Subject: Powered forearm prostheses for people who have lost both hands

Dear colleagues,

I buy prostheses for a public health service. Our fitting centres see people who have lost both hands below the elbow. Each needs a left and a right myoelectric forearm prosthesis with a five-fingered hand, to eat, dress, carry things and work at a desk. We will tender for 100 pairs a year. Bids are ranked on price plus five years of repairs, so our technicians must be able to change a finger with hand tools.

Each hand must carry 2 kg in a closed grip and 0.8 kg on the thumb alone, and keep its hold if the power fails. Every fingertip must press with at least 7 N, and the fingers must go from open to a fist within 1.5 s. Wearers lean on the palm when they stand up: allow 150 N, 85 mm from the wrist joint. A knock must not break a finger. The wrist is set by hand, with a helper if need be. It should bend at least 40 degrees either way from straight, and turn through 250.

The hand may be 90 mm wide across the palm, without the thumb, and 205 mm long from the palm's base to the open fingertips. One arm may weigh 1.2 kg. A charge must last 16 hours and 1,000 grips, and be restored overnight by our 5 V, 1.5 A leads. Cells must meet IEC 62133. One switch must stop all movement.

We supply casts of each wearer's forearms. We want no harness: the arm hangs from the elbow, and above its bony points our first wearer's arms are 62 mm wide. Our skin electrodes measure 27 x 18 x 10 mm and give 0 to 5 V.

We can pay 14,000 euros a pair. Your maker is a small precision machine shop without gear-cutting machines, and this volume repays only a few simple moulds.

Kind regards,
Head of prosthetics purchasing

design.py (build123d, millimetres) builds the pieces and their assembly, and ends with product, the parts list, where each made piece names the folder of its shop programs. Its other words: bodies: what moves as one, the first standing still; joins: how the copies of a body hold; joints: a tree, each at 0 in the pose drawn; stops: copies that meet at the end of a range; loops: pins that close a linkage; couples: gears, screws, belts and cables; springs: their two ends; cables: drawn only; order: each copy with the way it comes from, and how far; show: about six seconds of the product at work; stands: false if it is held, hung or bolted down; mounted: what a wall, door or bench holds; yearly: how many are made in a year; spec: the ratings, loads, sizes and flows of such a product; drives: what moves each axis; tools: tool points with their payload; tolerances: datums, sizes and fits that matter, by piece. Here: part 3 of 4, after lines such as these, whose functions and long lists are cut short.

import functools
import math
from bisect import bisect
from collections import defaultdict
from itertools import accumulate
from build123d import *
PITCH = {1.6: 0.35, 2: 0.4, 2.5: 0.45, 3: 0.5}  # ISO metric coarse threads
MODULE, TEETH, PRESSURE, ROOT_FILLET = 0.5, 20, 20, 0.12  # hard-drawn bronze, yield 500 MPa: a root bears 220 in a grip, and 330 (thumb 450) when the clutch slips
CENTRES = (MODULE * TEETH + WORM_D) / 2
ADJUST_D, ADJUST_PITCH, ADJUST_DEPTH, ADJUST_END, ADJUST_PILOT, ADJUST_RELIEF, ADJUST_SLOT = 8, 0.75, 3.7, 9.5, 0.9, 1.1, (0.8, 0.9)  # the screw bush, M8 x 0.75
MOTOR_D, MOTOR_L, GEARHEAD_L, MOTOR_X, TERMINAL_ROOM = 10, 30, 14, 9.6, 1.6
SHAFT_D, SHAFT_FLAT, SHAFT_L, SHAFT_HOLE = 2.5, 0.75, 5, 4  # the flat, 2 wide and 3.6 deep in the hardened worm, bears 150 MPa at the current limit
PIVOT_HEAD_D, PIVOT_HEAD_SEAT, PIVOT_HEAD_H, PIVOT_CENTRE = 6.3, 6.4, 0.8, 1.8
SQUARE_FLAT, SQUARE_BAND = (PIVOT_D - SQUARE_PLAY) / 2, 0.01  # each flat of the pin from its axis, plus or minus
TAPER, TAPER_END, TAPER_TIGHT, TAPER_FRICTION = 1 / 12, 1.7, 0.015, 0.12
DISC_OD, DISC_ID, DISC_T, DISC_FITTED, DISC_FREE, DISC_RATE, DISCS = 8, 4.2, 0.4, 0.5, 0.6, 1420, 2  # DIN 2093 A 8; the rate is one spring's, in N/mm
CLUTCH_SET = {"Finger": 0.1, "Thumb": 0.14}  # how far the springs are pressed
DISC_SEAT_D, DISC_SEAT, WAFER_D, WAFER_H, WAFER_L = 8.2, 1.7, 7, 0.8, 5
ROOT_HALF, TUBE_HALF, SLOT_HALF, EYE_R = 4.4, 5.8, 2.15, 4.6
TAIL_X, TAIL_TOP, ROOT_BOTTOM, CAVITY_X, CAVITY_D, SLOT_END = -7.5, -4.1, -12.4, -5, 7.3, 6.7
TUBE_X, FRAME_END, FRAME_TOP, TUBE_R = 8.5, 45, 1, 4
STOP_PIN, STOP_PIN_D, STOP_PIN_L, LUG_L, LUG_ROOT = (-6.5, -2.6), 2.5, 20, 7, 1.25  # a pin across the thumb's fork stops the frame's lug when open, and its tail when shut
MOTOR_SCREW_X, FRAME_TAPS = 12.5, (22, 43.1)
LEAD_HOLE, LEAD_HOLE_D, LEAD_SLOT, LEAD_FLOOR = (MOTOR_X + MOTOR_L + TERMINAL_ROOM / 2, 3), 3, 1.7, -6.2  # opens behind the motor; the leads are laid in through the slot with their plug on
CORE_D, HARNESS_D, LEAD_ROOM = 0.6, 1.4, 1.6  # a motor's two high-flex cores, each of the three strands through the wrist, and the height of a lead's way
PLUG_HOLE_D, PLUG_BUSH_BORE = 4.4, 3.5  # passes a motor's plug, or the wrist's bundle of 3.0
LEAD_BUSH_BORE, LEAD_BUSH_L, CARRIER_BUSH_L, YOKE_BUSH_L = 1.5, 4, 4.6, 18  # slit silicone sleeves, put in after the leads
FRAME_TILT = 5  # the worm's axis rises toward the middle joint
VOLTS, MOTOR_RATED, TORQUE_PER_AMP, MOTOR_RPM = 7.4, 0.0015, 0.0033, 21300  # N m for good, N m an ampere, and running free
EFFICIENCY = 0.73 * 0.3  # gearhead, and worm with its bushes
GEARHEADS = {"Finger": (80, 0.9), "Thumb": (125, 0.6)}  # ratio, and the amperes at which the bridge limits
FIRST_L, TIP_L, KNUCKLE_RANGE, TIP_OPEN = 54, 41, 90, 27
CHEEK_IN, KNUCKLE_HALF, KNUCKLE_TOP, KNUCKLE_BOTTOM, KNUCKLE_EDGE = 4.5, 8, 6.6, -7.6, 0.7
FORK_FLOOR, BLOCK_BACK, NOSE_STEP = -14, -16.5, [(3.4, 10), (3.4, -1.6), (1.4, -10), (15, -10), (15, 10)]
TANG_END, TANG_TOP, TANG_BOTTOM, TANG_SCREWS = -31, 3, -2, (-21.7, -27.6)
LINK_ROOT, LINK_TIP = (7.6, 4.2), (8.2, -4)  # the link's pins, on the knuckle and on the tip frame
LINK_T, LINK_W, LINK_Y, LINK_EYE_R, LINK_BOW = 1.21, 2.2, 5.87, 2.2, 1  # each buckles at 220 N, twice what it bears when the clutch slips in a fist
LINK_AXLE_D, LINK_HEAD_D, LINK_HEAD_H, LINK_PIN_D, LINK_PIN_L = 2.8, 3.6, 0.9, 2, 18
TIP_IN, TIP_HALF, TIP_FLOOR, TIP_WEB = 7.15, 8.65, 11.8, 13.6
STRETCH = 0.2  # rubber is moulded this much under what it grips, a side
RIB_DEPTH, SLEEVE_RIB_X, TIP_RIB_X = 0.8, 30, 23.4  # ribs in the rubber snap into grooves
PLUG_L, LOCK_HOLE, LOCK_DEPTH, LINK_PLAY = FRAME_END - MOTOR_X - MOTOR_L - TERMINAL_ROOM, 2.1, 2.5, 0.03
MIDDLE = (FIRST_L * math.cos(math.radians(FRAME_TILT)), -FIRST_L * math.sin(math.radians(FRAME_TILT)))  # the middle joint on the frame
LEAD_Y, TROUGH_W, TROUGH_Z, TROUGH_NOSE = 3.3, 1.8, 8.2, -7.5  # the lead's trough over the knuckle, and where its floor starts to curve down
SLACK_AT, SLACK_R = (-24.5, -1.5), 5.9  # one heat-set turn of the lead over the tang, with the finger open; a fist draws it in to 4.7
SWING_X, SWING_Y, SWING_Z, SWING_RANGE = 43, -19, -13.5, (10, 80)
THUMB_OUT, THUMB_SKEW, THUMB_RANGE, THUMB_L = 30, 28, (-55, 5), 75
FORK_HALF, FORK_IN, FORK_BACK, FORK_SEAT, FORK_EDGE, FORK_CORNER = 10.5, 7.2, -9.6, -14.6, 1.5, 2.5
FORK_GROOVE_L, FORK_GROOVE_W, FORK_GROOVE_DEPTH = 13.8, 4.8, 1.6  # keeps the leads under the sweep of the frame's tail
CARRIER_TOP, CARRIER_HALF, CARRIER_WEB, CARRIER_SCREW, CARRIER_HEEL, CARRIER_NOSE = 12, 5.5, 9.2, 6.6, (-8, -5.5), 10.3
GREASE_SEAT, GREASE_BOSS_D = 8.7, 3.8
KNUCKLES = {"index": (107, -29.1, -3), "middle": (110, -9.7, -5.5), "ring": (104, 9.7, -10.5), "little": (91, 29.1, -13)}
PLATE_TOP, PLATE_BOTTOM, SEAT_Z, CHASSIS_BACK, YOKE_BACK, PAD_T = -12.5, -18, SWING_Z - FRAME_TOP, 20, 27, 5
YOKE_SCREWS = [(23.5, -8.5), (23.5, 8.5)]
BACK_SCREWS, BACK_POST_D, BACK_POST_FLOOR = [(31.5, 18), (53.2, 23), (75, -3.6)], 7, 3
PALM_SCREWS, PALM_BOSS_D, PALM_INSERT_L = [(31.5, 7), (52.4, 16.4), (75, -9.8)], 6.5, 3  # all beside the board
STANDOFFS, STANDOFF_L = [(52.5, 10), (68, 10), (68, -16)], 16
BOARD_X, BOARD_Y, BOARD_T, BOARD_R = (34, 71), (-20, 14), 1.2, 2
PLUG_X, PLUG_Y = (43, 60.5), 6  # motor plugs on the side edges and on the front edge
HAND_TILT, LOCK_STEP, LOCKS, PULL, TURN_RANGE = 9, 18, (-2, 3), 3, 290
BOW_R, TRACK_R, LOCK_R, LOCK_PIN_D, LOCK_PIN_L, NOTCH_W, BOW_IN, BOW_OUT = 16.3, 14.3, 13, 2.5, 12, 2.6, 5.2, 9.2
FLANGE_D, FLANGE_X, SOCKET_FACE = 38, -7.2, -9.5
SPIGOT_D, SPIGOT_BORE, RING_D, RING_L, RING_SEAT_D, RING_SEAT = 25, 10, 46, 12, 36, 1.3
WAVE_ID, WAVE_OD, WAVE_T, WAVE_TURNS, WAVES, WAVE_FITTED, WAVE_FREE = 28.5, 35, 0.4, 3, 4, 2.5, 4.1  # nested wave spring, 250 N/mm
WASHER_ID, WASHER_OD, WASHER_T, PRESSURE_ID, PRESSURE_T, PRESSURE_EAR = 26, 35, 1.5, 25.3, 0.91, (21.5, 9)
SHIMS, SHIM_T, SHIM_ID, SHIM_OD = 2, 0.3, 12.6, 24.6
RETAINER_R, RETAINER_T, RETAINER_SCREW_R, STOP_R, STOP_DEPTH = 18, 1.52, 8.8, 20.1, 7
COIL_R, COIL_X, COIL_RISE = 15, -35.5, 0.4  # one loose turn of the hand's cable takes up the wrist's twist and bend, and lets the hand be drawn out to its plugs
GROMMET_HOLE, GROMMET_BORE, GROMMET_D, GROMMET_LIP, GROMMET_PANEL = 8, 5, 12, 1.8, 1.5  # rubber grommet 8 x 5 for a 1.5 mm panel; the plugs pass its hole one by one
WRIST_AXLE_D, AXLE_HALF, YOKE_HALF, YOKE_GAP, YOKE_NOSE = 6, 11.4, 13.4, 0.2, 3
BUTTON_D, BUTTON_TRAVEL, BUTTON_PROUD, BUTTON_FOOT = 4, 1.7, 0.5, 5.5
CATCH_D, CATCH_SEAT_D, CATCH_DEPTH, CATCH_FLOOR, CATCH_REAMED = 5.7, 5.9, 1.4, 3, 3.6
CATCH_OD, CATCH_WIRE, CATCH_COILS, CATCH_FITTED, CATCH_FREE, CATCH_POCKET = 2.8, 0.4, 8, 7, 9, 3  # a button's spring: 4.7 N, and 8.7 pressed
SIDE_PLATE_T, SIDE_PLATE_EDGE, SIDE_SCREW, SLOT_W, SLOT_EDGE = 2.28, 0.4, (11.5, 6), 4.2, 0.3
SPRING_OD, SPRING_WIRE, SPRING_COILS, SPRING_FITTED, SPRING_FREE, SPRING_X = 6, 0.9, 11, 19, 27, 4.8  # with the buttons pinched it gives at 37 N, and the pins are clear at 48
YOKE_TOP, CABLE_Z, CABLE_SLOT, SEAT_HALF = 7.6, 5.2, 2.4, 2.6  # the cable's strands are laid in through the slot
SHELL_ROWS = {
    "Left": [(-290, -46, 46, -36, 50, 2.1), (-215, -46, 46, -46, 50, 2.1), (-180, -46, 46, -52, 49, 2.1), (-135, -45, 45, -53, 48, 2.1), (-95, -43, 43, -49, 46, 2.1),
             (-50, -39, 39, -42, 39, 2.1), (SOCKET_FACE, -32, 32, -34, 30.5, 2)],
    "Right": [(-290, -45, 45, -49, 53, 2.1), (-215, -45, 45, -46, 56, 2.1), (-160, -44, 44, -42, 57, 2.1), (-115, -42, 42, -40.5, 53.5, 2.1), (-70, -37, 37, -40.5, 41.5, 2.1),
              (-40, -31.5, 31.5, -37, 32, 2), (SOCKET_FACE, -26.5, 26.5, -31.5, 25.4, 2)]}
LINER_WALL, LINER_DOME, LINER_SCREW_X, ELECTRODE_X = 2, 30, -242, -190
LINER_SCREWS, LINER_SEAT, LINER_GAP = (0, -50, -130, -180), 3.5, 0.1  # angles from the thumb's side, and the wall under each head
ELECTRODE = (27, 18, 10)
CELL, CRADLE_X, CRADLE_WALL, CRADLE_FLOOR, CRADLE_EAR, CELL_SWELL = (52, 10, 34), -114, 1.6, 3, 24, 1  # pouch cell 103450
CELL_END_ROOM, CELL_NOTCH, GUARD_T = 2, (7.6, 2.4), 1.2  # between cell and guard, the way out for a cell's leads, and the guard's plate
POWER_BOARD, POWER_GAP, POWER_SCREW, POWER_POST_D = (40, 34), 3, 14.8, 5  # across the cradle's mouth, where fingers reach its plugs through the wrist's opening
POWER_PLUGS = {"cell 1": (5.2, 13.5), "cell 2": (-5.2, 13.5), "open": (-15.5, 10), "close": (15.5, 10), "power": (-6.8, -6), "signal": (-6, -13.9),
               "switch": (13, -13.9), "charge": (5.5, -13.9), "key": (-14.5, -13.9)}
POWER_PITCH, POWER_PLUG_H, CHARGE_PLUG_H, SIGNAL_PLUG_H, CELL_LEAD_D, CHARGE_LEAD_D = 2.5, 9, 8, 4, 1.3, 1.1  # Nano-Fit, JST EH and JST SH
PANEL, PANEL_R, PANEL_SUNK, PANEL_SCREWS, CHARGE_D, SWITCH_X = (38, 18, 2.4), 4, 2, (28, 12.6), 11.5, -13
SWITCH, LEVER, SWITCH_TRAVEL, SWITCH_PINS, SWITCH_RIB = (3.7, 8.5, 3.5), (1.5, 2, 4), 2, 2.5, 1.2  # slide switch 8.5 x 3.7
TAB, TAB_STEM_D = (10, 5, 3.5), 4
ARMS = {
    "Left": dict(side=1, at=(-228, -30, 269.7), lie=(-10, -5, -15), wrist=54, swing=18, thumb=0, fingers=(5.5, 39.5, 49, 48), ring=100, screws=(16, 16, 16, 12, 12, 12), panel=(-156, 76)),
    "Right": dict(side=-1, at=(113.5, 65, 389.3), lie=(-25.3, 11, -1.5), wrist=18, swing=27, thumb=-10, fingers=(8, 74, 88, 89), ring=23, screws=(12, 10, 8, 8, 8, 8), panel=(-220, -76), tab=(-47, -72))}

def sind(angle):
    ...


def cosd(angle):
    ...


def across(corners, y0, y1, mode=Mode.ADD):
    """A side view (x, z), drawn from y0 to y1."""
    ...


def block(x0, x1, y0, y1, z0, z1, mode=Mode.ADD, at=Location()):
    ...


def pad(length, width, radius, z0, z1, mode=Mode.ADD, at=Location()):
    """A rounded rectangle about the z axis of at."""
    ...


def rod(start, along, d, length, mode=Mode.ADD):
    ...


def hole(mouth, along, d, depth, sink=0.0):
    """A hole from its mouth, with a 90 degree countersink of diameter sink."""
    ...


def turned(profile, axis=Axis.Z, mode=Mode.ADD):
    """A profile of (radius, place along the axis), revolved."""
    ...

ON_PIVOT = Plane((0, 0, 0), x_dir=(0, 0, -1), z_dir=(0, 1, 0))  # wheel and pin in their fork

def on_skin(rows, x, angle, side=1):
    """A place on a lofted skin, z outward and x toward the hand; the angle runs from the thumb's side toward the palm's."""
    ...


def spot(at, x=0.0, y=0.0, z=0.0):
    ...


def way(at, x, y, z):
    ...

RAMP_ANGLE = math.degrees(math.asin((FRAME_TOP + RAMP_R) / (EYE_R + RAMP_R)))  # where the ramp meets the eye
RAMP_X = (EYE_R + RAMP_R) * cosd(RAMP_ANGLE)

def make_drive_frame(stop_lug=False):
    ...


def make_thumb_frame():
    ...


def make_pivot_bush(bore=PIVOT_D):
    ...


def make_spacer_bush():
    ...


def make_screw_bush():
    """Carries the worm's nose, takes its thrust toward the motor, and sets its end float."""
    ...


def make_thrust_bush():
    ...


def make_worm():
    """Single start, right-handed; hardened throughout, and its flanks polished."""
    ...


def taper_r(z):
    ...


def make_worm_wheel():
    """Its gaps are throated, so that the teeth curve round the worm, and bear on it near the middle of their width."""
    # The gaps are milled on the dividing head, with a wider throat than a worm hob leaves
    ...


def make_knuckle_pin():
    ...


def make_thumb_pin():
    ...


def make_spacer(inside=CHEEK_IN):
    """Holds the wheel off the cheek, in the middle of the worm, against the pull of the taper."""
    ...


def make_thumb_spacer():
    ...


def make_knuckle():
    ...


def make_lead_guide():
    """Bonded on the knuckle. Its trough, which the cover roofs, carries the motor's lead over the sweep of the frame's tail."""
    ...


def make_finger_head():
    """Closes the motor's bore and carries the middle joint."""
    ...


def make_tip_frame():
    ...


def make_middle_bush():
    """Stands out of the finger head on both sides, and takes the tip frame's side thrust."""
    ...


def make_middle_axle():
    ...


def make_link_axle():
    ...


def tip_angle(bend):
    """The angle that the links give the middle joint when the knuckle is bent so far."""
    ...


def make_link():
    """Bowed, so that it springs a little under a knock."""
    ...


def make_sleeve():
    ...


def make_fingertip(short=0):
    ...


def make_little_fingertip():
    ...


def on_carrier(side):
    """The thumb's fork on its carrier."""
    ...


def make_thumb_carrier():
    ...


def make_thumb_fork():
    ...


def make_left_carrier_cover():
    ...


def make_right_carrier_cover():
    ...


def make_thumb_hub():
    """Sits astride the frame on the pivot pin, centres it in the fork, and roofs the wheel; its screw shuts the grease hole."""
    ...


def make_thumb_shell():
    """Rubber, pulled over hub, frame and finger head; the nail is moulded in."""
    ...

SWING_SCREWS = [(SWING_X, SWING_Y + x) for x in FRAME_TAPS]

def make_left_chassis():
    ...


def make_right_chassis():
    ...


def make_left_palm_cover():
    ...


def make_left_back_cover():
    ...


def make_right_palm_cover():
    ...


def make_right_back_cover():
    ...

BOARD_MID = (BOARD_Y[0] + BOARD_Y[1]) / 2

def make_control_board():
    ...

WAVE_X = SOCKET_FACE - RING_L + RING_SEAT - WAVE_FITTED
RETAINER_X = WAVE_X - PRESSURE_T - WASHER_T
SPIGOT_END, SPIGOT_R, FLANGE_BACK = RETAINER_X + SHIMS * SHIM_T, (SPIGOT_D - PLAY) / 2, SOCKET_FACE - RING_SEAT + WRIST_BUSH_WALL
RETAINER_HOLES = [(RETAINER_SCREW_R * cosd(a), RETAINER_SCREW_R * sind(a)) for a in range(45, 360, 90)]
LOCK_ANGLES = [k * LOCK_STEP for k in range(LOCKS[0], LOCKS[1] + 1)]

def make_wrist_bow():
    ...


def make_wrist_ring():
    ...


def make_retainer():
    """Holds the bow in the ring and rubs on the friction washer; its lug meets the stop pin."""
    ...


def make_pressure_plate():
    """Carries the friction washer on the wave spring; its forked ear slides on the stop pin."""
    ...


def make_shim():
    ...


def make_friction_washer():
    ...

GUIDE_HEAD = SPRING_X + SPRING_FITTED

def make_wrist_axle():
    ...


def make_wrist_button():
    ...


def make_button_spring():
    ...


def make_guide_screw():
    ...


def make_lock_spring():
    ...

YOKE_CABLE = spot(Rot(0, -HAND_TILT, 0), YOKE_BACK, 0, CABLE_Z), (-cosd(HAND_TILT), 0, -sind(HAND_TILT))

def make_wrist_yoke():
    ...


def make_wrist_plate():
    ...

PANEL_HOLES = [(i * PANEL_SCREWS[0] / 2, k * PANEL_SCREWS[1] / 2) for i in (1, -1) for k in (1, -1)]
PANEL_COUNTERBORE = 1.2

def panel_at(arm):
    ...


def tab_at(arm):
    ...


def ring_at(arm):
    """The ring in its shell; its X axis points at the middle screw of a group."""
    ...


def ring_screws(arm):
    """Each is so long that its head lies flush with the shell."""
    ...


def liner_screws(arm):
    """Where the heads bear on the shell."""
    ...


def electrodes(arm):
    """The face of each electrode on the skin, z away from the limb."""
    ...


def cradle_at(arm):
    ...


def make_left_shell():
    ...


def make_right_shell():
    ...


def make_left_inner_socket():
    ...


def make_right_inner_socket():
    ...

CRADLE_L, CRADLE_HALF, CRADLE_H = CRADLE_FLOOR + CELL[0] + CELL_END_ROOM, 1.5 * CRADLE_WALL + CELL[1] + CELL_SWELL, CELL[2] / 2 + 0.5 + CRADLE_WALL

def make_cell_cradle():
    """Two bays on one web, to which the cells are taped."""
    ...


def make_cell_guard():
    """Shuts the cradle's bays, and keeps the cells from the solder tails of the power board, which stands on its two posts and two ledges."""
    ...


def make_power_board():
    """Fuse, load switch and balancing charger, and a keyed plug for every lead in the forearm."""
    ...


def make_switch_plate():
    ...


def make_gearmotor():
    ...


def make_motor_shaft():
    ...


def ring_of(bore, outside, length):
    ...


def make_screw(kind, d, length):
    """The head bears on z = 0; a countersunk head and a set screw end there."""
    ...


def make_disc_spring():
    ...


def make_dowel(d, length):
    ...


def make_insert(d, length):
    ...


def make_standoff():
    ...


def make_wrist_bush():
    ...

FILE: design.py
def make_wave_spring():
    rise = (WAVE_FITTED - WAVE_TURNS * WAVE_T) / 2
    edges = [Edge.make_spline([(d / 2 * cosd(a), d / 2 * sind(a), rise * (1 + cosd(WAVES * a))) for a in range(0, 360, 9)], periodic=True) for d in (WAVE_ID, WAVE_OD)]
    with BuildPart() as spring:
        extrude(Face.make_surface_from_curves(*edges), amount=WAVE_TURNS * WAVE_T, dir=(0, 0, 1))
    return spring.part


def make_grommet():
    lip, panel = GROMMET_LIP, GROMMET_PANEL
    with BuildPart() as grommet:
        with Locations((0, 0, lip / 2), (0, 0, -panel - lip / 2)):
            Cylinder(GROMMET_D / 2, lip)
        fillet(grommet.edges(), 0.4 * lip)
        rod((0, 0, 0), (0, 0, -1), GROMMET_HOLE, panel)
        hole((0, 0, lip), (0, 0, -1), GROMMET_BORE, panel + 2 * lip)
        fillet(grommet.edges().filter_by(GeomType.CIRCLE).filter_by(lambda e: abs(e.radius - GROMMET_BORE / 2) < 0.01), 0.2 * lip)
    return grommet.part


def make_cell():
    with BuildPart() as cell:
        pad(CELL[2], CELL[1], 1.5, 0, CELL[0], at=Rot(0, 90, 0))
    return cell.part


def make_electrode():
    with BuildPart() as electrode:
        pad(*ELECTRODE[:2], 3, 0.5, ELECTRODE[2] - 0.5)
        for x in (-9, 0, 9):
            pad(4, 12, 1.5, 0, 0.5, at=Pos(x, 0, 0))  # skin contacts
    return electrode.part


def make_charge_contact():
    with BuildPart() as contact:
        turned([(0, -6), (CHARGE_D / 2 - 0.7, -6), (CHARGE_D / 2 - 0.7, 0), (CHARGE_D / 2, 0), (CHARGE_D / 2, 0.4), (3.4, 0.4), (3.2, -0.5), (1.2, -0.5), (1.2, 0), (0, 0)])
    return contact.part

def make_switch_body():
    wide, long, high = SWITCH
    with BuildPart() as body:
        block(0.2 - long / 2, long / 2 - 0.2, 0.2 - wide / 2, wide / 2 - 0.2, 0, high)
        block(-long / 2, long / 2, -wide / 2, wide / 2, 0.8, high)  # its steel frame
        with Locations((0, 0, high)):
            Box(LEVER[1] + SWITCH_TRAVEL + 0.2, LEVER[0] + 0.2, 2, mode=Mode.SUBTRACT)
        for x in (-SWITCH_PINS, 0, SWITCH_PINS):
            block(x - 0.3, x + 0.3, -0.2, 0.2, -3.2, 0.8)
    return body.part


def make_switch_lever():
    with BuildPart() as lever:
        block(-(LEVER[1] + SWITCH_TRAVEL) / 2, (LEVER[1] - SWITCH_TRAVEL) / 2, -LEVER[0] / 2, LEVER[0] / 2, SWITCH[2] - 0.95, SWITCH[2] + LEVER[2])
    return lever.part


def make_grip_key():
    with BuildPart() as key:
        across([(-TAB[0] / 2, 0), (TAB[0] / 2 - 2, 0), (TAB[0] / 2, TAB[2] - 0.5, 0.5), (2 - TAB[0] / 2, TAB[2], 1.5)], -TAB[1] / 2, TAB[1] / 2)
        rod((0, 0, 0), (0, 0, -1), TAB_STEM_D, 6)
    return key.part


# ---- Where the pieces stand, what moves, and the order of work ----

X, Y, Z = (1, 0, 0), (0, 1, 0), (0, 0, 1)
MOTOR_PAIR, POWER_PAIR = ("black", "dark grey"), ("red", "black")
places, bodies = defaultdict(list), defaultdict(list, sockets=[])
joints, joins, couples, loops, stops, springs, drives, cables, tools, order = ([] for _ in range(10))


def put(piece, body, at):
    places[piece].append(at)
    bodies[body].append(copy := f"{piece}-{len(places[piece])}")
    return copy


def facing(at, point, z):
    return at * Plane(point, z_dir=z).location


def step(copies, at=None, along=Z, travel=20):
    copies = [copies] if isinstance(copies, str) else list(copies)
    return {"put": copies} if at is None else {"put": copies, "from": way(at, *along), "travel": travel}


def fasten(piece, body, seats, travel=15):
    """Screws or pins, each put in along its own axis."""
    copies = [put(piece, body, at) for at in seats]
    if all(way(at, *Z).dot(way(seats[0], *Z)) > 0.999 for at in seats):
        return copies, [step(copies, seats[0], Z, travel)]
    return copies, [step(copy, at, Z, travel) for copy, at in zip(copies, seats)]


def joint(name, on, moves, at, axis, kind="hinge", **more):
    joints.append({"name": name, "type": kind, "on": on, "moves": moves, "at": at.position, "axis": way(at, *axis), **more})


def cable(d, colours, beside, *points, ends=None):
    """A bundle of cores, the first toward beside at the start. Points are (body, place) or (body, place, direction). ends: each core's own points before and after the bundle."""
    cores = [[] for _ in colours]
    for k, (body, point, *given) in enumerate(points):
        heading = given[0] if given else (points[min(k + 1, len(points) - 1)][1] - points[max(k - 1, 0)][1]).normalized()
        beside = (beside - heading * beside.dot(heading)).normalized()
        for n, core in enumerate(cores):
            angle = 360 * n / len(cores)
            core.append([body, point + (beside * cosd(angle) + heading.cross(beside) * sind(angle)) * (d / 2 / sind(180 / len(cores))), heading])
    for colour, core, (before, after) in zip(colours, cores, ends or [((), ())] * len(cores)):
        cables.append({"d": d, "finish": colour + " plastic", "through": [*before, *core, *after]})


def run(body, at, *points):
    return [(body, spot(at, *p[:3]), *([way(at, *p[3:])] if p[3:] else [])) for p in points]


def lead_bush(piece, host, body, mouth):
    bush = put(piece, body, mouth)
    joins.append([bush, host, "press"])
    return step(bush, mouth, (0, 0, -1), 22)


def joint_torque(kind, at_motor):
    return round(at_motor * GEARHEADS[kind][0] * TEETH * EFFICIENCY, 2)


def peak_torque(kind):
    return joint_torque(kind, TORQUE_PER_AMP * GEARHEADS[kind][1])


def slip_torque(kind):
    """Friction on the taper, which the disc springs draw in."""
    return round(TAPER_FRICTION * DISCS * DISC_RATE * CLUTCH_SET[kind] * 2 / TAPER * taper_r(0) / 1000, 1)


def worm_drive(name, fork_body, frame_body, fork, fork_copy, bend, pin, half, frame_piece="Drive frame", spacer_piece="Spacer"):
    """A drive frame, turned by bend about the Y axis of its fork. Gives the frame's place and copy, the steps that fill it, that of its spacer, and those that pin it in the fork."""
    at, rotor, kind = fork * Rot(0, bend, 0), name + " worm", "Thumb" if "thumb" in name else "Finger"
    shaft_line = at * Plane((0, 0, -CENTRES), x_dir=Z, z_dir=X).location
    spun = shaft_line * Rot(0, 0, -TEETH * bend)
    frame = put(frame_piece, frame_body, at)
    bushes, bush_steps = [], []
    for side, piece in ((1, "Spacer bush"), (-1, "Pivot bush")):
        bushes.append(put(piece, frame_body, facing(at, (0, side * ROOT_HALF, 0), (0, -side, 0))))
        bush_steps.append(step(bushes[-1], at, (0, side, 0), 8))
    thrust = put("Thrust bush", frame_body, shaft_line * Pos(0, 0, CAVITY_X) * Rot(180, 0, 0))
    worm = put("Worm", rotor, spun)
    adjuster = put("Screw bush", frame_body, shaft_line)  # run up to the worm with threadlocker, and eased by 20 degrees for 0.04 of end float
    motor = [put(f"{kind} {part}", body, turned_to * Pos(0, 0, MOTOR_X) * Rot(180, 0, 0)) for part, body, turned_to in (("gearmotor", frame_body, shaft_line), ("gearmotor shaft", rotor, spun))]
    _, lock = fasten("Set screw M2x3", frame_body, [at * Pos(MOTOR_SCREW_X, 0, MOTOR_D / 2 - CENTRES + 3)], 6)  # the motor bears no thrust, and slides out when this is eased
    if "swing" not in name:  # that frame's top lies on the chassis, and its leads leave by the open end
        lock.append(lead_bush("Lead bush", frame, frame_body, facing(at, (*LEAD_HOLE, FRAME_TOP), (0, 0, -1))))
    wheel, spacer, pivot = (put(piece, fork_body, fork * ON_PIVOT.location) for piece in ("Worm wheel", spacer_piece, pin))
    discs = [put("Disc spring", fork_body, facing(fork, (0, half - DISC_SEAT + k * DISC_T, 0), Y)) for k in range(DISCS)]
    _, end_screw = fasten("Wafer screw M2.5x5", fork_body, [facing(fork, (0, half - DISC_SEAT + (DISCS - 1) * DISC_T + DISC_FREE - CLUTCH_SET[kind], 0), Y)])
    joins.extend([[bush, frame, "press"] for bush in (*bushes, thrust)] + [[pivot, wheel, "press"]])
    joint(rotor, frame_body, rotor, shaft_line, Z)
    couples.append({"follows": rotor, "drive": name, "ratio": TEETH if "swing" in name else -TEETH, "between": [worm, wheel]})
    drives.append({"joint": name, "by": motor, "rated": joint_torque(kind, MOTOR_RATED), "peak": peak_torque(kind), "speed": round(6 * MOTOR_RPM / GEARHEADS[kind][0] / TEETH), "brake": False})
    filling = [step(frame), *bush_steps, *(step(part, at, X, 60) for part in (thrust, worm, adjuster, motor)), *lock, step(wheel, at, Z, 15)]
    return at, frame, filling, step(spacer, fork, Y, 10), [step(pivot, fork, (0, -1, 0), 25), *(step(disc, fork, Y, 5) for disc in discs), *end_screw]


def motor_lead(body, at):
    """From the terminals on the motor's rear face, up through the lead bush, onto the frame's top."""
    x, y = LEAD_HOLE
    return run(body, at, (MOTOR_X + MOTOR_L + CORE_D / 2, y - 1, -CENTRES - 1, *Z), (x, y, FRAME_TOP - LEAD_BUSH_L - 1, *Z), (x, y, FRAME_TOP - 0.9, *Z), (x - 1.9, y, FRAME_TOP + 1, -1, 0, 0))


def knuckle_lead(first, at, palm_body, knuckle_at, bend):
    """Bonded along the frame's ramp, under the link axle, the lead winds on the frame's eye between the cheeks, at 8 diameters.
    A fist draws 7.7 mm of it through the guide, out of a springy turn, which takes it back and is bonded to the tang at its end."""
    r, low, high, back = EYE_R + CORE_D / 2, FRAME_TOP + CORE_D / 2, TROUGH_Z + CORE_D / 2, (-1, 0, 0)
    slope = math.degrees(math.atan2(high - r, -TROUGH_NOSE))
    wound = lambda x, z, angle: (x + r * cosd(angle), LEAD_Y, z + r * sind(angle), -sind(angle), 0, cosd(angle))
    (x, y), slack, tang = SLACK_AT, SLACK_R - r * bend / 360, TANG_TOP + CORE_D
    coil = [(x - slack * sind(a), y + slack * cosd(a), high + (tang - high) * (1 - cosd(a / 2)) / 2) for a in range(45, 360, 45)]
    return [*run(first, at, (SLEEVE_RIB_X, LEAD_Y, low + 0.1, *back), (RAMP_X, LEAD_Y, low, *back), wound(0, 0, RAMP_ANGLE)),
            *run(palm_body, knuckle_at, wound(0, 0, 90 - slope - bend / 2 - 10), wound(0, 0, 90 - slope), wound(TROUGH_NOSE, high - r, 90 - slope), wound(TROUGH_NOSE, high - r, 90),
                 (BLOCK_BACK - 1, LEAD_Y, high, *back), (x, y + slack, high, *back), *coil, (TANG_SCREWS[1], LEAD_Y + CORE_D, tang, *back))]


def finger_head(body, at):
    head = put("Finger head", body, at)
    _, lock = fasten("Set screw M2x6", body, [at * Pos(FRAME_TAPS[1], 0, MOTOR_D / 2 - CENTRES - LOCK_DEPTH + 6)], 8)
    return head, [step(head, at, X, 10), *lock]


def finger(name, palm_body, knuckle_at, bend, to_board, after):
    first, tip_body, links_body = name + " first", name + " tip", name + " links"
    knuckle, guide = put("Knuckle", palm_body, knuckle_at), put("Lead guide", palm_body, knuckle_at)
    at, frame, steps, spacing, pinning = worm_drive(name, palm_body, first, knuckle_at, knuckle, bend - FRAME_TILT, "Knuckle pin", KNUCKLE_HALF)
    sleeve, (head, plugging), bush = put("Sleeve", first, at), finger_head(first, at), put("Middle bush", first, facing(at, (MIDDLE[0], 0, MIDDLE[1]), Y))
    tip_at = knuckle_at * Rot(0, bend, 0) * Pos(FIRST_L, 0, 0) * Rot(0, tip_angle(bend), 0)
    root, end = knuckle_at * Pos(LINK_ROOT[0], 0, LINK_ROOT[1]), tip_at * Pos(LINK_TIP[0], 0, LINK_TIP[1])
    link_at = Plane(root.position, x_dir=end.position - root.position, z_dir=way(at, 0, -1, 0)).location
    links = [put("Link", links_body, link_at * Pos(0, 0, z)) for z in (LINK_Y, -LINK_Y - LINK_T)]
    link_pin = put("Dowel 2x18", tip_body, facing(end, (0, -LINK_PIN_L / 2, 0), Y))
    tip, rubber, axle = put("Tip frame", tip_body, tip_at), put("Little fingertip" if "little" in name else "Fingertip", tip_body, tip_at), put("Middle axle", tip_body, facing(tip_at, (0, 0, 0), Y))
    _, axle_screws = fasten("Screw M2.5x6", tip_body, [facing(tip_at, (0, side * (TIP_HALF + 0.4), 0), (0, side, 0)) for side in (1, -1)])
    link_axle = put("Link axle", palm_body, facing(root, (0, 0, 0), Y))
    _, link_screw = fasten("Screw M1.6x3", palm_body, [facing(root, (0, TIP_IN, 0), Y)])
    joins.extend([[bush, head, "press"], [sleeve, frame, "snap"], [rubber, tip, "snap"], [link_pin, tip, "press"], [guide, knuckle, "glue"]])
    joint(name, palm_body, first, knuckle_at, Y, range=[-bend, KNUCKLE_RANGE - bend], after=after)
    joint(name + " middle joint", first, tip_body, tip_at, Y)
    joint(links_body, palm_body, links_body, root, Y)
    loops.append({"between": [links_body, tip_body], "at": end.position, "axis": way(end, *Y)})
    cable(CORE_D, MOTOR_PAIR, way(at, *Y), *motor_lead(first, at), *knuckle_lead(first, at, palm_body, knuckle_at, bend), *to_board)
    steps += [*plugging, step(bush, at, (0, -1, 0), 20), step(sleeve, at, (-1, 0, 0), 60), step(links, link_at, (-1, 0, 0), 65), step(axle, tip_at, Y, 20), step(tip, tip_at, X, 20),
              *axle_screws, step(link_pin, tip_at, Y, 20), step(rubber, tip_at, X, 25), spacing, step(knuckle, knuckle_at, (-1, 0, 0), 30), *pinning, step(link_axle, root, (0, -1, 0), 20), *link_screw,
              step(guide, knuckle_at, Z, 10)]
    _, screws = fasten("Screw M2.5x10", palm_body, [knuckle_at * Pos(x, 0, TANG_TOP) for x in TANG_SCREWS])
    return [{"group": name, "steps": steps}, step("@" + name, knuckle_at, X, 60), *screws]


def thumb(arm, palm_body, palm, plug):
    """The steps for the swing drive, and those for what goes on through the palm cover."""
    side, swing, name = ARMS[arm]["side"], ARMS[arm]["swing"], arm.lower() + " thumb"
    carrier_body = name + " carrier"
    carrier_at = palm * Plane((SWING_X, side * SWING_Y, SWING_Z), x_dir=(0, side, 0), z_dir=(0, 0, -1)).location * Rot(0, swing - 90, 0)
    carrier = put("Thumb carrier", carrier_body, carrier_at)
    swing_at, _, steps, spacing, pinning = worm_drive(name + " swing", carrier_body, palm_body, carrier_at, carrier, 90 - swing, "Thumb pin", FORK_HALF)
    _, swing_screws = fasten("Cap screw M2x6", palm_body, [facing(palm, (x, side * y, PLATE_BOTTOM), (0, 0, -1)) for x, y in SWING_SCREWS])
    inner = [{"group": name + " swing", "steps": [*steps, spacing, step(carrier, carrier_at, Z, 25), *pinning]}, step(f"@{name} swing", palm, Z, 30), *swing_screws]
    joint(name + " swing", palm_body, carrier_body, carrier_at, Y, range=[limit - swing for limit in SWING_RANGE])

    fork_at = carrier_at * on_carrier(side)
    cover, fork = put(arm + " carrier cover", carrier_body, carrier_at), put("Thumb fork", carrier_body, fork_at)
    _, fork_screws = fasten("Screw M2.5x8", carrier_body, [carrier_at * Pos(0, k * CARRIER_SCREW, THUMB_OUT + FORK_SEAT) for k in (1, -1)], 30)
    bend = ARMS[arm]["thumb"]
    at, frame, steps, spacing, pinning = worm_drive(name, carrier_body, name, fork_at, fork, bend - FRAME_TILT, "Thumb pin", FORK_HALF, "Thumb frame", "Thumb spacer")
    thumb_at = fork_at * Rot(0, bend, 0)
    shell, hub, (_, plugging) = put("Thumb shell", name, at), put("Thumb hub", name, at), finger_head(name, at)
    _, grease = fasten("Forming screw 1.6x2.5", name, [at * Pos(0, 0, GREASE_SEAT)])
    stop = put("Dowel 2.5x20", carrier_body, facing(fork_at, (STOP_PIN[0], -STOP_PIN_L / 2, STOP_PIN[1]), Y))
    joins.extend([[shell, frame, "snap"], [shell, hub, "snap"], [stop, fork, "press"], [cover, carrier, "glue"]])
    joint(name, carrier_body, name, fork_at, Y, range=[limit - bend for limit in THUMB_RANGE])
    tools.append({"on": shell, "at": spot(thumb_at, THUMB_L - 10, 0, -8), "payload_kg": 0.8})
    cable(CORE_D, MOTOR_PAIR, way(swing_at, *Y), *run(palm_body, swing_at, (MOTOR_X + MOTOR_L, 0, -CENTRES, *X), (FRAME_END, 0, -CENTRES, *X), (FRAME_END + 3.5, 0, -CENTRES - 4, 0, 0, -1)), *plug("swing"))
    cable(CORE_D, MOTOR_PAIR, way(at, *Y), *motor_lead(name, at), *run(name, at, (22, 1, 2, -1, 0, 0), (10, 1, 2, -1, 0, 0), (6.5, 3.2, 2.6), (4, 5.1, 3.2), (0, 5.1, 3.8, -1, 0, 0)),
          *run(carrier_body, fork_at, (-4, 5.1, -1, 0, 0, -1), (-4.2, 5.1, -6, 0, 0, -1), (-3.8, 5.4, -11), (-1.2, 5.6, FORK_SEAT + 0.4), (0, 2.2, FORK_SEAT - 0.7, 0, -1, 0), (0, 0, FORK_SEAT - 2.8, 0, 0, -1)),
          *run(carrier_body, carrier_at, (0, 0, CARRIER_WEB + 0.2, 0, 0, -1), (2.4, 0, 7.2, *X), (7.5, 0, 6)), *plug("thumb"))
    steps += [*plugging, step(hub, at, Z, 20), step(shell, at, X, 75), *grease, spacing]
    return inner, [step(cover, carrier_at, Z, 30), step(fork, carrier_at, Z, 20), *fork_screws, lead_bush("Carrier bush", carrier, carrier_body, facing(fork_at, (0, 0, FORK_SEAT - FORK_GROOVE_DEPTH), (0, 0, -1))),
                   {"group": name, "steps": steps}, step("@" + name, fork_at, Z, 30), *pinning, step(stop, fork_at, Y, 22)]


def wrist_buttons(arm, pressed):
    return {f"{arm.lower()} wrist button {k}": pressed for k in (1, 2)}


def wrist(arm, palm_body, forearm, hand):
    """The steps that build the wrist. With both buttons pinched and pulled against its spring, the hand lifts two pins out of the bow's notches and can be bent."""
    name, bend = arm.lower() + " wrist", ARMS[arm]["wrist"]
    bow_body, axle_body, ring_place = name + " bow", name + " axle", forearm * ring_at(arm)
    bow, ring = put("Wrist bow", bow_body, forearm), put("Wrist ring", "sockets", ring_place)
    bush = put("Wrist bush", "sockets", ring_place * Pos(0, 0, -RING_SEAT))
    wave, pressure, washer = (put(piece, "sockets", ring_place * Pos(0, 0, x - SOCKET_FACE)) for piece, x in (("Wave spring", WAVE_X), ("Pressure plate", WAVE_X - PRESSURE_T), ("Friction washer", RETAINER_X)))
    stop = put("Lock pin", "sockets", ring_place * Pos(0, STOP_R, STOP_DEPTH - RING_L - LOCK_PIN_L))
    offset = (ARMS[arm]["ring"] + 45) % 90 - 45  # the retainer goes on in steps of 90 degrees
    retainer_at = ring_place * Rot(0, 0, -ARMS[arm]["side"] * offset) * Pos(0, 0, RETAINER_X - SOCKET_FACE - RETAINER_T)
    retainer = put("Retainer", bow_body, retainer_at)
    shims = [put("Shim", bow_body, retainer_at * Pos(0, 0, RETAINER_T + k * SHIM_T)) for k in reversed(range(SHIMS))]
    _, retainer_screws = fasten("Cap screw M2.5x8", bow_body, [facing(retainer_at, (x, y, 0), (0, 0, -1)) for x, y in RETAINER_HOLES])
    grommet = put("Grommet", bow_body, retainer_at * Pos(0, 0, RETAINER_T))
    yoke = put("Wrist yoke", palm_body, hand)
    axle = put("Wrist axle", axle_body, hand * Rot(90, 0, 0))
    spring, guide = put("Lock spring", axle_body, facing(hand, (SPRING_X, 0, 0), X)), put("Guide screw", axle_body, facing(hand, (0, 0, 0), X))
    steps = [step(ring), step(bush, forearm, X, 15), step(stop, forearm, (-1, 0, 0), 14), step(bow, forearm, X, 20), *(step(part, forearm, (-1, 0, 0), 10) for part in (wave, pressure, washer, *shims, retainer, grommet)), *retainer_screws,
             step(axle, hand, Y, 35), step(yoke, hand, X, 25), step(spring, hand, X, 30), step(guide, hand, X, 35), lead_bush("Yoke bush", yoke, palm_body, facing(hand, *YOKE_CABLE))]
    plates, pins, pinched = [], [], wrist_buttons(arm, BUTTON_TRAVEL)
    for side, button_body in zip((1, -1), pinched):
        face = hand * Plane((0, side * YOKE_HALF, 0), x_dir=X, z_dir=(0, side, 0)).location
        pins.append(put("Lock pin", palm_body, face * Pos(LOCK_R, 0, SIDE_PLATE_T - LOCK_PIN_L)))
        plates.append(put("Wrist plate", palm_body, face))
        _, screws = fasten("Screw M2.5x6", palm_body, [face * Pos(SIDE_SCREW[0], k * SIDE_SCREW[1], SIDE_PLATE_T) for k in (1, -1)])
        middle = face * Pos(0, 0, -YOKE_HALF)
        button, button_spring = put("Wrist button", button_body, middle), put("Button spring", axle_body, middle * Pos(0, 0, CATCH_FLOOR))
        joint(button_body, axle_body, button_body, face, (0, 0, -1), "slide", range=[0, BUTTON_TRAVEL])
        stops.extend([{"joint": button_body, "at": 0, "between": [button, plates[-1]]}, {"joint": button_body, "at": BUTTON_TRAVEL, "between": [button, axle]}])
        springs.append({"copy": button_spring, "from": [axle_body, spot(middle, z=CATCH_FLOOR)], "to": [button_body, spot(middle, z=CATCH_FLOOR + CATCH_FITTED)]})
        steps += [step(pins[-1], face, Z, 15), step(button_spring, face, Z, 15), step(button, face, Z, 15), step(plates[-1], face, Z, 10), *screws]
    joins.extend([[stop, ring, "press"], [bush, ring, "press"], [washer, pressure, "glue"], [grommet, retainer, "snap"], *([pin, yoke, "press"] for pin in pins)])
    turn_range = [ARMS[arm]["side"] * offset + k * TURN_RANGE / 2 for k in (-1, 1)]
    joint(name + " turn", "sockets", bow_body, forearm, X, range=turn_range, holds_by=[washer, retainer])
    joint(name + " bend", bow_body, axle_body, hand, Y, range=[LOCK_ANGLES[0] - bend, LOCK_ANGLES[-1] - bend], after=pinched | {name + " pull": PULL}, holds_by=[pins[0], bow])
    joint(name + " pull", axle_body, palm_body, hand, X, "slide", range=[0, PULL], after=pinched, holds_by=[button, plates[-1]])
    stops.extend([*({"joint": name + " turn", "at": end, "between": [retainer, stop]} for end in turn_range), {"joint": name + " pull", "at": PULL, "between": [plates[-1], button]},
                  {"joint": name + " pull", "at": 0, "between": [yoke, axle]}])
    springs.append({"copy": spring, "from": [palm_body, spot(hand, SPRING_X)], "to": [axle_body, spot(hand, GUIDE_HEAD)]})
    return steps


def forearm_steps(arm, at):
    """Shell, inner socket, cells and controls; gives the steps, and where the hand's cable ends: signals, plus and minus."""
    side, rows, body = ARMS[arm]["side"], SHELL_ROWS[arm], "sockets"
    shell, liner, cradle_place = put(arm + " shell", body, at), put(arm + " inner socket", body, at), at * cradle_at(arm)
    cradle = put("Cell cradle", body, cradle_place)
    ears = [facing(cradle_place, (0, 0, k * CRADLE_EAR), X) for k in (1, -1)]
    inserts, insert_steps = fasten("Insert M3x4", body, ears + [at * seat * Pos(0, 0, -LINER_SEAT - LINER_GAP) for seat in liner_screws(arm)], 8)
    _, cradle_screws = fasten("Cap screw M3x6", body, [ear * Pos(0, 0, CRADLE_FLOOR) for ear in ears], 10)
    cell_places = [cradle_place * Pos(CRADLE_FLOOR, k * (CRADLE_WALL + CELL[1]) / 2, 0) for k in (1, -1)]
    cells = [put("Cell", body, place) for place in cell_places]
    board_at = cradle_place * Plane((CRADLE_L + GUARD_T + POWER_GAP, 0, 0), x_dir=(0, side, 0), z_dir=X).location  # the switch's plug lies on the switch plate's side
    guard, board = put("Cell guard", body, board_at * Pos(0, 0, -GUARD_T - POWER_GAP)), put("Power board", body, board_at)
    _, board_screws = fasten("Forming screw 1.6x10", body, [board_at * Pos(k * POWER_SCREW, 0, BOARD_T) for k in (1, -1)])
    sensors, sensor_steps = fasten("Electrode", body, [at * seat for seat in electrodes(arm)])
    panel = at * panel_at(arm)
    plate, contact = put("Switch plate", body, panel), put("Charge contact", body, panel * Pos(0, 0, PANEL[2]))
    switch_at, lever_body = panel * Pos(SWITCH_X, 0, -SWITCH[2]) * Rot(0, 0, 90), arm.lower() + " switch"
    switch = [put("Main switch", body, switch_at), put("Main switch lever", lever_body, switch_at)]
    joint(lever_body, body, lever_body, switch_at, X, "slide", range=[0, SWITCH_TRAVEL], holds_by=switch)
    _, plate_screws = fasten("Forming screw 1.6x5", body, [panel * Pos(x, y, PANEL[2] - PANEL_COUNTERBORE) for x, y in PANEL_HOLES])
    _, side_screws = fasten("Button screw M3x8", body, [at * seat for seat in liner_screws(arm)])
    joins.extend([*([insert, liner, "press"] for insert in inserts), *([cell, cradle, "glue"] for cell in cells), *([sensor, liner, "glue"] for sensor in sensors),
                  [contact, plate, "glue"], [switch[0], plate, "glue"]])
    inside = [step(liner), *insert_steps, *sensor_steps, step(cradle, at, X, 10), *cradle_screws, step(cells, at, X, 60), step(guard, at, X, 10), step(board, at, X, 10), *board_screws]
    steps = [step(shell), {"group": arm + " inner socket", "steps": inside}, step(f"@{arm} inner socket", at, (-1, 0, 0), 270), *side_screws,
             {"group": arm + " switch plate", "steps": [step(plate), step(contact, panel, Z, 10), step(switch, panel, (0, 0, -1), 10)]}, step(f"@{arm} switch plate", panel, Z, 15), *plate_screws]

    def lead(start, beside, x, angles, plug, d, colours, high=SIGNAL_PLUG_H):
        """From a part in the wall, between shell and inner socket, round the power board's edge into its plug."""
        (u, v), last, top = POWER_PLUGS[plug], CRADLE_X + CRADLE_L - 18, BOARD_T + high
        edge = (math.copysign(POWER_BOARD[0] / 2 + 3, u), v) if v > 0 else (u, -CRADLE_H - 2)
        under = [(body, spot(at * on_skin(rows, x + (last - x) * t, angles[0] + (angles[1] - angles[0]) * t, side), z=-8)) for t in (0.25, 0.5, 0.75, 1)]
        cable(d, colours, beside, *start, *under, *run(body, board_at, (*edge, top, *Z), ((u + edge[0]) / 2, (v + edge[1]) / 2, top + math.dist(edge, (u, v)) / 2), (u, v, top, 0, 0, -1)))

    x, angle = ARMS[arm]["panel"]
    lead(run(body, panel, (SWITCH_X, SWITCH_PINS / 2, -SWITCH[2] - 2.5, *X), (SWITCH_X + 4, 2, -7.5), (0, 5, -7.5), (11, 4, -7.5)), way(panel, *Y), x + 15, (angle, math.copysign(110, angle)), "switch", 0.8, MOTOR_PAIR)
    lead(run(body, panel, (2, 0, PANEL[2] - 6, 1, 0, -1), (10, 0, -7, *X), (22, 0, -7)), way(panel, *Y), x + 15, (angle, math.copysign(98, angle)), "charge", CHARGE_LEAD_D, POWER_PAIR, CHARGE_PLUG_H)
    for k, seat in zip((1, -1), electrodes(arm)):
        lead(run(body, at * seat, (ELECTRODE[0] / 2, 0, 8.8, *X), (ELECTRODE[0] / 2 + 8, 0, 8.5)), way(at * seat, 0, 0, -k * side), ELECTRODE_X + 15, [-90 - 90 * k * side] * 2, "close" if k == side else "open", 0.8, (*POWER_PAIR, "grey"))
    for u, v in (POWER_PLUGS["cell 1"], POWER_PLUGS["cell 2"]):  # plus, thermistor and minus, each from its own tab on the cell's end
        edge, top, tabs = CRADLE_H + 5, BOARD_T + POWER_PLUG_H, CELL_LEAD_D / 2 - CELL_END_ROOM - GUARD_T - POWER_GAP
        own = [(run(body, board_at, *((u + k * POWER_PITCH, w, tabs, *Y) for w in (v, CRADLE_H - 1))), run(body, board_at, (u + k * POWER_PITCH, v, top, 0, 0, -1))) for k in (-1, 0, 1)]
        cable(CELL_LEAD_D, ("red", "yellow", "black"), way(board_at, -1, 0, 0), *run(body, board_at, (u, edge, 2.5, *Z), (u, edge, top + 1, *Z), (u, (v + edge) / 2, top + 5.5, 0, -1, 0)), ends=own)
    if "tab" in ARMS[arm]:
        tab = at * tab_at(arm)
        key = put("Grip key", body, tab)
        joins.append([key, shell, "glue"])
        steps.append(step(key, tab, Z, 12))
        cable(0.8, ("black", "grey"), way(tab, *Y), *run(body, tab, (0, 0, -6, 1, 0, -0.2)), *run(body, board_at, (-12, -16.4, 9), (*POWER_PLUGS["key"], BOARD_T + SIGNAL_PLUG_H, 0, 0, -1)))
    (u, v), signal = POWER_PLUGS["power"], (*POWER_PLUGS["signal"], BOARD_T + SIGNAL_PLUG_H, 0, 0, -1)
    return steps, [run(body, board_at, point) for point in (signal, *((u + k * POWER_PITCH / 2, v, BOARD_T + POWER_PLUG_H, 0, 0, -1) for k in (-1, 1)))]

def build_arm(arm):
    side, (pitch, yaw, roll), name = ARMS[arm]["side"], ARMS[arm]["lie"], arm.lower()
    palm = Pos(*ARMS[arm]["at"]) * Rot(0, pitch, 0) * Rot(0, 0, yaw) * Rot(roll, 0, 0) * Rot(0, 0, 90 - 90 * side)
    hand = palm * Rot(0, HAND_TILT, 0)
    forearm = hand * Rot(0, -ARMS[arm]["wrist"], 0)
    body, board_z = name + " palm", PLATE_TOP + STANDOFF_L
    up = lambda points, z: [palm * Pos(x, side * y, z) for x, y in points]
    down = lambda points, z: [facing(palm, (x, side * y, z), (0, 0, -1)) for x, y in points]

    def plug(which):
        """The lead's way to the board."""
        z, (y0, y1), mid = board_z + BOARD_T + 1.5, BOARD_Y, BOARD_MID
        points = {"index": [(72, -28.5, 1.5), (64, -27.5, 4.4), (PLUG_X[1], y0, z, *Y)],
                  "middle": [(77.5, -10, -0.5), (75, -9.6, 4), (BOARD_X[1], mid - PLUG_Y, z, -1, 0, 0)],
                  "ring": [(72.6, 8, -3), (74.2, 6, 1), (74.2, 4, 4.8), (BOARD_X[1], mid + PLUG_Y, z, -1, 0, 0)],
                  "little": [(58.5, 28, -5), (60, 23, 2.5), (PLUG_X[1], y1, z, 0, -1, 0)],
                  "swing": [(SWING_X, 24, 4.5), (PLUG_X[0], y1, z, 0, -1, 0)],
                  "thumb": [(SWING_X, -12, -21), (46, -7.2, -17.5), (51, -6.6, -13, *Z), (51.5, -6.6, -2, *Z), (50, -12, 2.4), (47, -21, 2.8, 0, -1, 0), (45, -23.6, 4.5), (PLUG_X[0], y0 - 1, z, *Y), (PLUG_X[0], y0, z, *Y)]}[which]
        return run(body, palm, *[(p[0], side * p[1], p[2], *((p[3], side * p[4], p[5]) if p[3:] else ())) for p in points])

    socket_steps, sockets = forearm_steps(arm, forearm)
    chassis, palm_cover, back_cover = (put(f"{arm} {piece}", body, palm) for piece in ("chassis", "palm cover", "back cover"))
    wrist_steps = wrist(arm, body, forearm, hand)
    _, yoke_screws = fasten("Cap screw M3x10", body, down(YOKE_SCREWS, PLATE_BOTTOM))
    swing_steps, thumb_steps = thumb(arm, body, palm, plug)
    inserts, insert_steps = fasten("Insert M2x3", body, up(PALM_SCREWS, PLATE_BOTTOM), 8)
    _, palm_screws = fasten("Cap screw M2x8", body, up(PALM_SCREWS, PLATE_TOP))
    after = {name + " wrist bend": 0, name + " thumb": THUMB_RANGE[0] - ARMS[arm]["thumb"]}  # the fingers close fully with the wrist locked and the thumb open
    finger_steps = [s for (which, (x, y, z)), bend in zip(KNUCKLES.items(), ARMS[arm]["fingers"]) for s in finger(f"{name} {which}", body, palm * Pos(x, side * y, z), bend, plug(which), after)]
    _, standoffs = fasten("Standoff", body, up(STANDOFFS, PLATE_TOP))
    board = put("Control board", body, palm * Pos(0, side * BOARD_MID, board_z))
    _, board_screws = fasten("Button screw M2.5x5", body, up(STANDOFFS, board_z + BOARD_T))
    _, back_screws = fasten("Cap screw M2.5x8", body, up(BACK_SCREWS, PLATE_TOP + BACK_POST_FLOOR), 35)
    ring_steps = [s for seat, length in zip(ring_screws(arm), ARMS[arm]["screws"]) for s in fasten(f"Button screw M2.5x{length}", "sockets", [forearm * seat], 20)[1]]
    joins.extend([insert, palm_cover, "press"] for insert in inserts)
    tools.append({"on": chassis, "at": spot(palm, 85, 0, -40), "payload_kg": 2})
    back, coil = (-1, 0, 0), [(COIL_X + k * COIL_RISE, COIL_R * cosd(45 * k), COIL_R * sind(45 * k)) for k in range(6, -1, -1)]
    plugs = [run(body, palm, (BOARD_X[0] + 1, side * BOARD_MID + y, board_z + z, *back)) for y, z in ((0, BOARD_T + 1.5), (1, -1), (-1, -1))]
    cable(HARNESS_D, ("dark grey", "black", "black"), way(palm, *Z), *run(body, palm, (YOKE_BACK, 0, CABLE_Z, *back), (5, 0, CABLE_Z, *back), (0, 0, CABLE_Z)),
          *run(name + " wrist bow", forearm, (-3.6, 0, 4), (FLANGE_X - 1, 0, 2.4), (SPIGOT_END + 2, 0, 0, *back), (RETAINER_X - 3, 0, 0, *back), (COIL_X + 1, COIL_R / 2, -COIL_R / 3)),
          *run("sockets", forearm, *coil), ends=list(zip(plugs, sockets)))
    steps = [step(chassis), *standoffs, {"group": name + " wrist", "steps": wrist_steps}, step(f"@{name} wrist", palm, Z, 40), *yoke_screws, *swing_steps,
             {"group": name + " palm cover", "steps": [step(palm_cover), *insert_steps]},
             {"put": [f"@{name} palm cover"], "path": [way(palm, 0, 0, -1) * 9, spot(palm, 0, -70 * side, -20) - palm.position]}, *palm_screws,
             *finger_steps, *thumb_steps, step(board, palm, Z, 20), *board_screws, step(back_cover, palm, Z, 45), *back_screws]
    order.extend([{"group": name + " forearm", "steps": socket_steps}, step(f"@{name} forearm", forearm, (-1, 0, 0), 50),
                  {"group": name + " hand", "steps": steps}, step(f"@{name} hand", forearm, X, 20), *ring_steps])


for each in ARMS:
    build_arm(each)

if __name__ == "__main__":
    def copies(piece, shape):
        return [at * shape for at in places[piece]]

    assembly = Compound(children=[
        *copies("Left shell", make_left_shell()),  # Left shell
        *copies("Right shell", make_right_shell()),  # Right shell
        *copies("Left inner socket", make_left_inner_socket()),  # Left inner socket
        *copies("Right inner socket", make_right_inner_socket()),  # Right inner socket
        *copies("Cell cradle", make_cell_cradle()),  # Cell cradle
        *copies("Cell guard", make_cell_guard()),  # Cell guard
        *copies("Power board", make_power_board()),  # Power board
        *copies("Switch plate", make_switch_plate()),  # Switch plate
        *copies("Wrist ring", make_wrist_ring()),  # Wrist ring
        *copies("Retainer", make_retainer()),  # Retainer
        *copies("Friction washer", make_friction_washer()),  # Friction washer
        *copies("Pressure plate", make_pressure_plate()),  # Pressure plate
        *copies("Shim", make_shim()),  # Shim
        *copies("Wrist bow", make_wrist_bow()),  # Wrist bow
        *copies("Wrist axle", make_wrist_axle()),  # Wrist axle
        *copies("Wrist button", make_wrist_button()),  # Wrist button
        *copies("Button spring", make_button_spring()),  # Button spring
        *copies("Guide screw", make_guide_screw()),  # Guide screw
        *copies("Lock spring", make_lock_spring()),  # Lock spring
        *copies("Wrist yoke", make_wrist_yoke()),  # Wrist yoke
        *copies("Wrist plate", make_wrist_plate()),  # Wrist plate
        *copies("Left chassis", make_left_chassis()),  # Left chassis
        *copies("Right chassis", make_right_chassis()),  # Right chassis
        *copies("Left palm cover", make_left_palm_cover()),  # Left palm cover
        *copies("Right palm cover", make_right_palm_cover()),  # Right palm cover
        *copies("Left back cover", make_left_back_cover()),  # Left back cover
        *copies("Right back cover", make_right_back_cover()),  # Right back cover
        *copies("Control board", make_control_board()),  # Control board
        *copies("Drive frame", make_drive_frame()),  # Drive frame
        *copies("Thumb frame", make_thumb_frame()),  # Thumb frame
        *copies("Pivot bush", make_pivot_bush()),  # Pivot bush
        *copies("Spacer bush", make_spacer_bush()),  # Spacer bush
        *copies("Screw bush", make_screw_bush()),  # Screw bush
        *copies("Thrust bush", make_thrust_bush()),  # Thrust bush
        *copies("Worm", make_worm()),  # Worm
        *copies("Worm wheel", make_worm_wheel()),  # Worm wheel
        *copies("Knuckle pin", make_knuckle_pin()),  # Knuckle pin
        *copies("Thumb pin", make_thumb_pin()),  # Thumb pin
        *copies("Spacer", make_spacer()),  # Spacer
        *copies("Thumb spacer", make_thumb_spacer()),  # Thumb spacer
        *copies("Knuckle", make_knuckle()),  # Knuckle
        *copies("Lead guide", make_lead_guide()),  # Lead guide
        *copies("Finger head", make_finger_head()),  # Finger head
        *copies("Tip frame", make_tip_frame()),  # Tip frame
        *copies("Middle bush", make_middle_bush()),  # Middle bush
        *copies("Middle axle", make_middle_axle()),  # Middle axle
        *copies("Link axle", make_link_axle()),  # Link axle
        *copies("Link", make_link()),  # Link
        *copies("Sleeve", make_sleeve()),  # Sleeve
        *copies("Fingertip", make_fingertip()),  # Fingertip
        *copies("Little fingertip", make_little_fingertip()),  # Little fingertip
        *copies("Thumb carrier", make_thumb_carrier()),  # Thumb carrier
        *copies("Thumb fork", make_thumb_fork()),  # Thumb fork
        *copies("Left carrier cover", make_left_carrier_cover()),  # Left carrier cover
        *copies("Right carrier cover", make_right_carrier_cover()),  # Right carrier cover
        *copies("Thumb shell", make_thumb_shell()),  # Thumb shell
        *copies("Thumb hub", make_thumb_hub()),  # Thumb hub
        *copies("Finger gearmotor", make_gearmotor()),  # Finger gearmotor
        *copies("Finger gearmotor shaft", make_motor_shaft()),  # Finger gearmotor shaft
        *copies("Thumb gearmotor", make_gearmotor()),  # Thumb gearmotor
        *copies("Thumb gearmotor shaft", make_motor_shaft()),  # Thumb gearmotor shaft
        *copies("Wave spring", make_wave_spring()),  # Wave spring
        *copies("Disc spring", make_disc_spring()),  # Disc spring
        *copies("Wrist bush", make_wrist_bush()),  # Wrist bush
        *copies("Lock pin", make_dowel(LOCK_PIN_D, LOCK_PIN_L)),  # Lock pin
        *copies("Dowel 2x18", make_dowel(LINK_PIN_D, LINK_PIN_L)),  # Dowel 2x18
        *copies("Dowel 2.5x20", make_dowel(STOP_PIN_D, STOP_PIN_L)),  # Dowel 2.5x20
        *copies("Insert M2x3", make_insert(2, PALM_INSERT_L)),  # Insert M2x3
        *copies("Insert M3x4", make_insert(3, 4)),  # Insert M3x4
        *copies("Standoff", make_standoff()),  # Standoff
        *copies("Grommet", make_grommet()),  # Grommet
        *copies("Lead bush", ring_of(LEAD_BUSH_BORE, LEAD_HOLE_D + STRETCH, LEAD_BUSH_L)),  # Lead bush
        *copies("Carrier bush", ring_of(PLUG_BUSH_BORE, PLUG_HOLE_D + STRETCH, CARRIER_BUSH_L)),  # Carrier bush
        *copies("Yoke bush", ring_of(PLUG_BUSH_BORE, PLUG_HOLE_D + STRETCH, YOKE_BUSH_L)),  # Yoke bush
        *copies("Cell", make_cell()),  # Cell
        *copies("Electrode", make_electrode()),  # Electrode
        *copies("Charge contact", make_charge_contact()),  # Charge contact
        *copies("Main switch", make_switch_body()),  # Main switch
        *copies("Main switch lever", make_switch_lever()),  # Main switch lever
        *copies("Forming screw 1.6x2.5", make_screw("ISO7045", 1.6, 2.5)),  # Forming screw 1.6x2.5
        *copies("Forming screw 1.6x5", make_screw("ISO7045", 1.6, 5)),  # Forming screw 1.6x5
        *copies("Forming screw 1.6x10", make_screw("ISO7045", 1.6, 10)),  # Forming screw 1.6x10
        *copies("Grip key", make_grip_key()),  # Grip key
        *copies("Wafer screw M2.5x5", make_screw("wafer", 2.5, WAFER_L)),  # Wafer screw M2.5x5
        *copies("Button screw M2.5x10", make_screw("ISO7380", 2.5, 10)),  # Button screw M2.5x10
        *copies("Button screw M2.5x12", make_screw("ISO7380", 2.5, 12)),  # Button screw M2.5x12
        *copies("Button screw M2.5x16", make_screw("ISO7380", 2.5, 16)),  # Button screw M2.5x16
        *copies("Button screw M2.5x5", make_screw("ISO7380", 2.5, 5)),  # Button screw M2.5x5
        *copies("Button screw M2.5x8", make_screw("ISO7380", 2.5, 8)),  # Button screw M2.5x8
        *copies("Button screw M3x8", make_screw("ISO7380", 3, 8)),  # Button screw M3x8
        *copies("Cap screw M2.5x8", make_screw("ISO4762", 2.5, 8)),  # Cap screw M2.5x8
        *copies("Cap screw M2x6", make_screw("ISO4762", 2, 6)),  # Cap screw M2x6
        *copies("Cap screw M2x8", make_screw("ISO4762", 2, 8)),  # Cap screw M2x8
        *copies("Cap screw M3x10", make_screw("ISO4762", 3, 10)),  # Cap screw M3x10
        *copies("Cap screw M3x6", make_screw("ISO4762", 3, 6)),  # Cap screw M3x6
        *copies("Screw M1.6x3", make_screw("ISO7045", 1.6, 3)),  # Screw M1.6x3
        *copies("Screw M2.5x10", make_screw("ISO10642", 2.5, 10)),  # Screw M2.5x10
        *copies("Screw M2.5x6", make_screw("ISO10642", 2.5, 6)),  # Screw M2.5x6
        *copies("Screw M2.5x8", make_screw("ISO10642", 2.5, 8)),  # Screw M2.5x8
        *copies("Set screw M2x3", make_screw("ISO4026", 2, 3)),  # Set screw M2x3
        *copies("Set screw M2x6", make_screw("ISO4026", 2, 6)),  # Set screw M2x6
    ])


def pose(fingers=None, pull=0, notches=0, turned_by=0, pinch=0, **angles):
    """Both hands at these angles; a knuckle's angle counts from the straight finger."""
    move = {}
    for arm, stands in ARMS.items():
        name = arm.lower()
        move |= {f"{name} wrist pull": pull, f"{name} wrist bend": notches * LOCK_STEP, f"{name} wrist turn": turned_by} | wrist_buttons(arm, pinch)
        if fingers:
            move |= {f"{name} {which}": goal - bend for which, goal, bend in zip(KNUCKLES, fingers, stands["fingers"])}
        move |= {f"{name} {which}": angles[key] - stands[key] for key, which in (("swing", "thumb swing"), ("thumb", "thumb")) if key in angles}
    return move


def made(material, finish):
    return {"material": material, "finish": finish}


def bought(name, finish, **more):
    return {"bought": name, "finish": finish, **more}


def thread(male, d, start, end, pitch=None):
    return {"male": male, "d": d, "pitch": pitch or PITCH[d], "from": start, "to": end}


def square_limits(half, inside):
    """The four flats of a pivot pin, which must slide in the cheek for the clutch to be drawn in."""
    z = (PIVOT_HEAD_H - half - inside) / 2
    return {"features": [{"at": [i * SQUARE_FLAT, k * SQUARE_FLAT, z], "place": SQUARE_BAND} for i, k in ((1, 0), (0, 1), (-1, 0), (0, -1))]}


BLACK, MATT, RUBBER, GLOSS = "black anodised", "#2b2b2d plastic", "#29292b rubber", "#0c0a0b paint"
MOTORS = {kind: f"coreless DC motor 10 x 30 with {ratio}:1 gearhead, 7.4 V 1.5 W, {SHAFT_D} mm D shaft" for kind, (ratio, _) in GEARHEADS.items()}
SWITCH_NAME = "slide switch SPDT, 8.5 x 3.7, 2 mm travel, lever 4"
ADJUST_THREAD = thread(False, ADJUST_D, [MOTOR_X, 0, -CENTRES], [MOTOR_X - ADJUST_DEPTH, 0, -CENTRES], ADJUST_PITCH)
# Stainless screws are A4-80, and those in metal go in with medium threadlocker. Worms, wheels, tapers and bushes are greased.
pieces = {
    "Left shell": made("PA12", GLOSS),
    "Right shell": made("PA12", GLOSS),
    "Left inner socket": made("PA12", "light grey plastic"),
    "Right inner socket": made("PA12", "light grey plastic"),
    "Cell cradle": made("PA12", MATT),
    "Cell guard": made("PA12", MATT),
    "Power board": made("FR4", "green plastic"),
    "Switch plate": made("PA12", MATT),
    "Wrist ring": made("aluminium 6061-T6", BLACK),
    "Retainer": made("stainless spring steel 301", "stainless steel"),
    "Friction washer": made("phenolic laminate", "brown plastic"),
    "Pressure plate": made("stainless spring steel 301", "stainless steel"),
    "Shim": made("stainless spring steel 301", "stainless steel"),
    "Wrist bow": made("aluminium 7075-T6", BLACK),
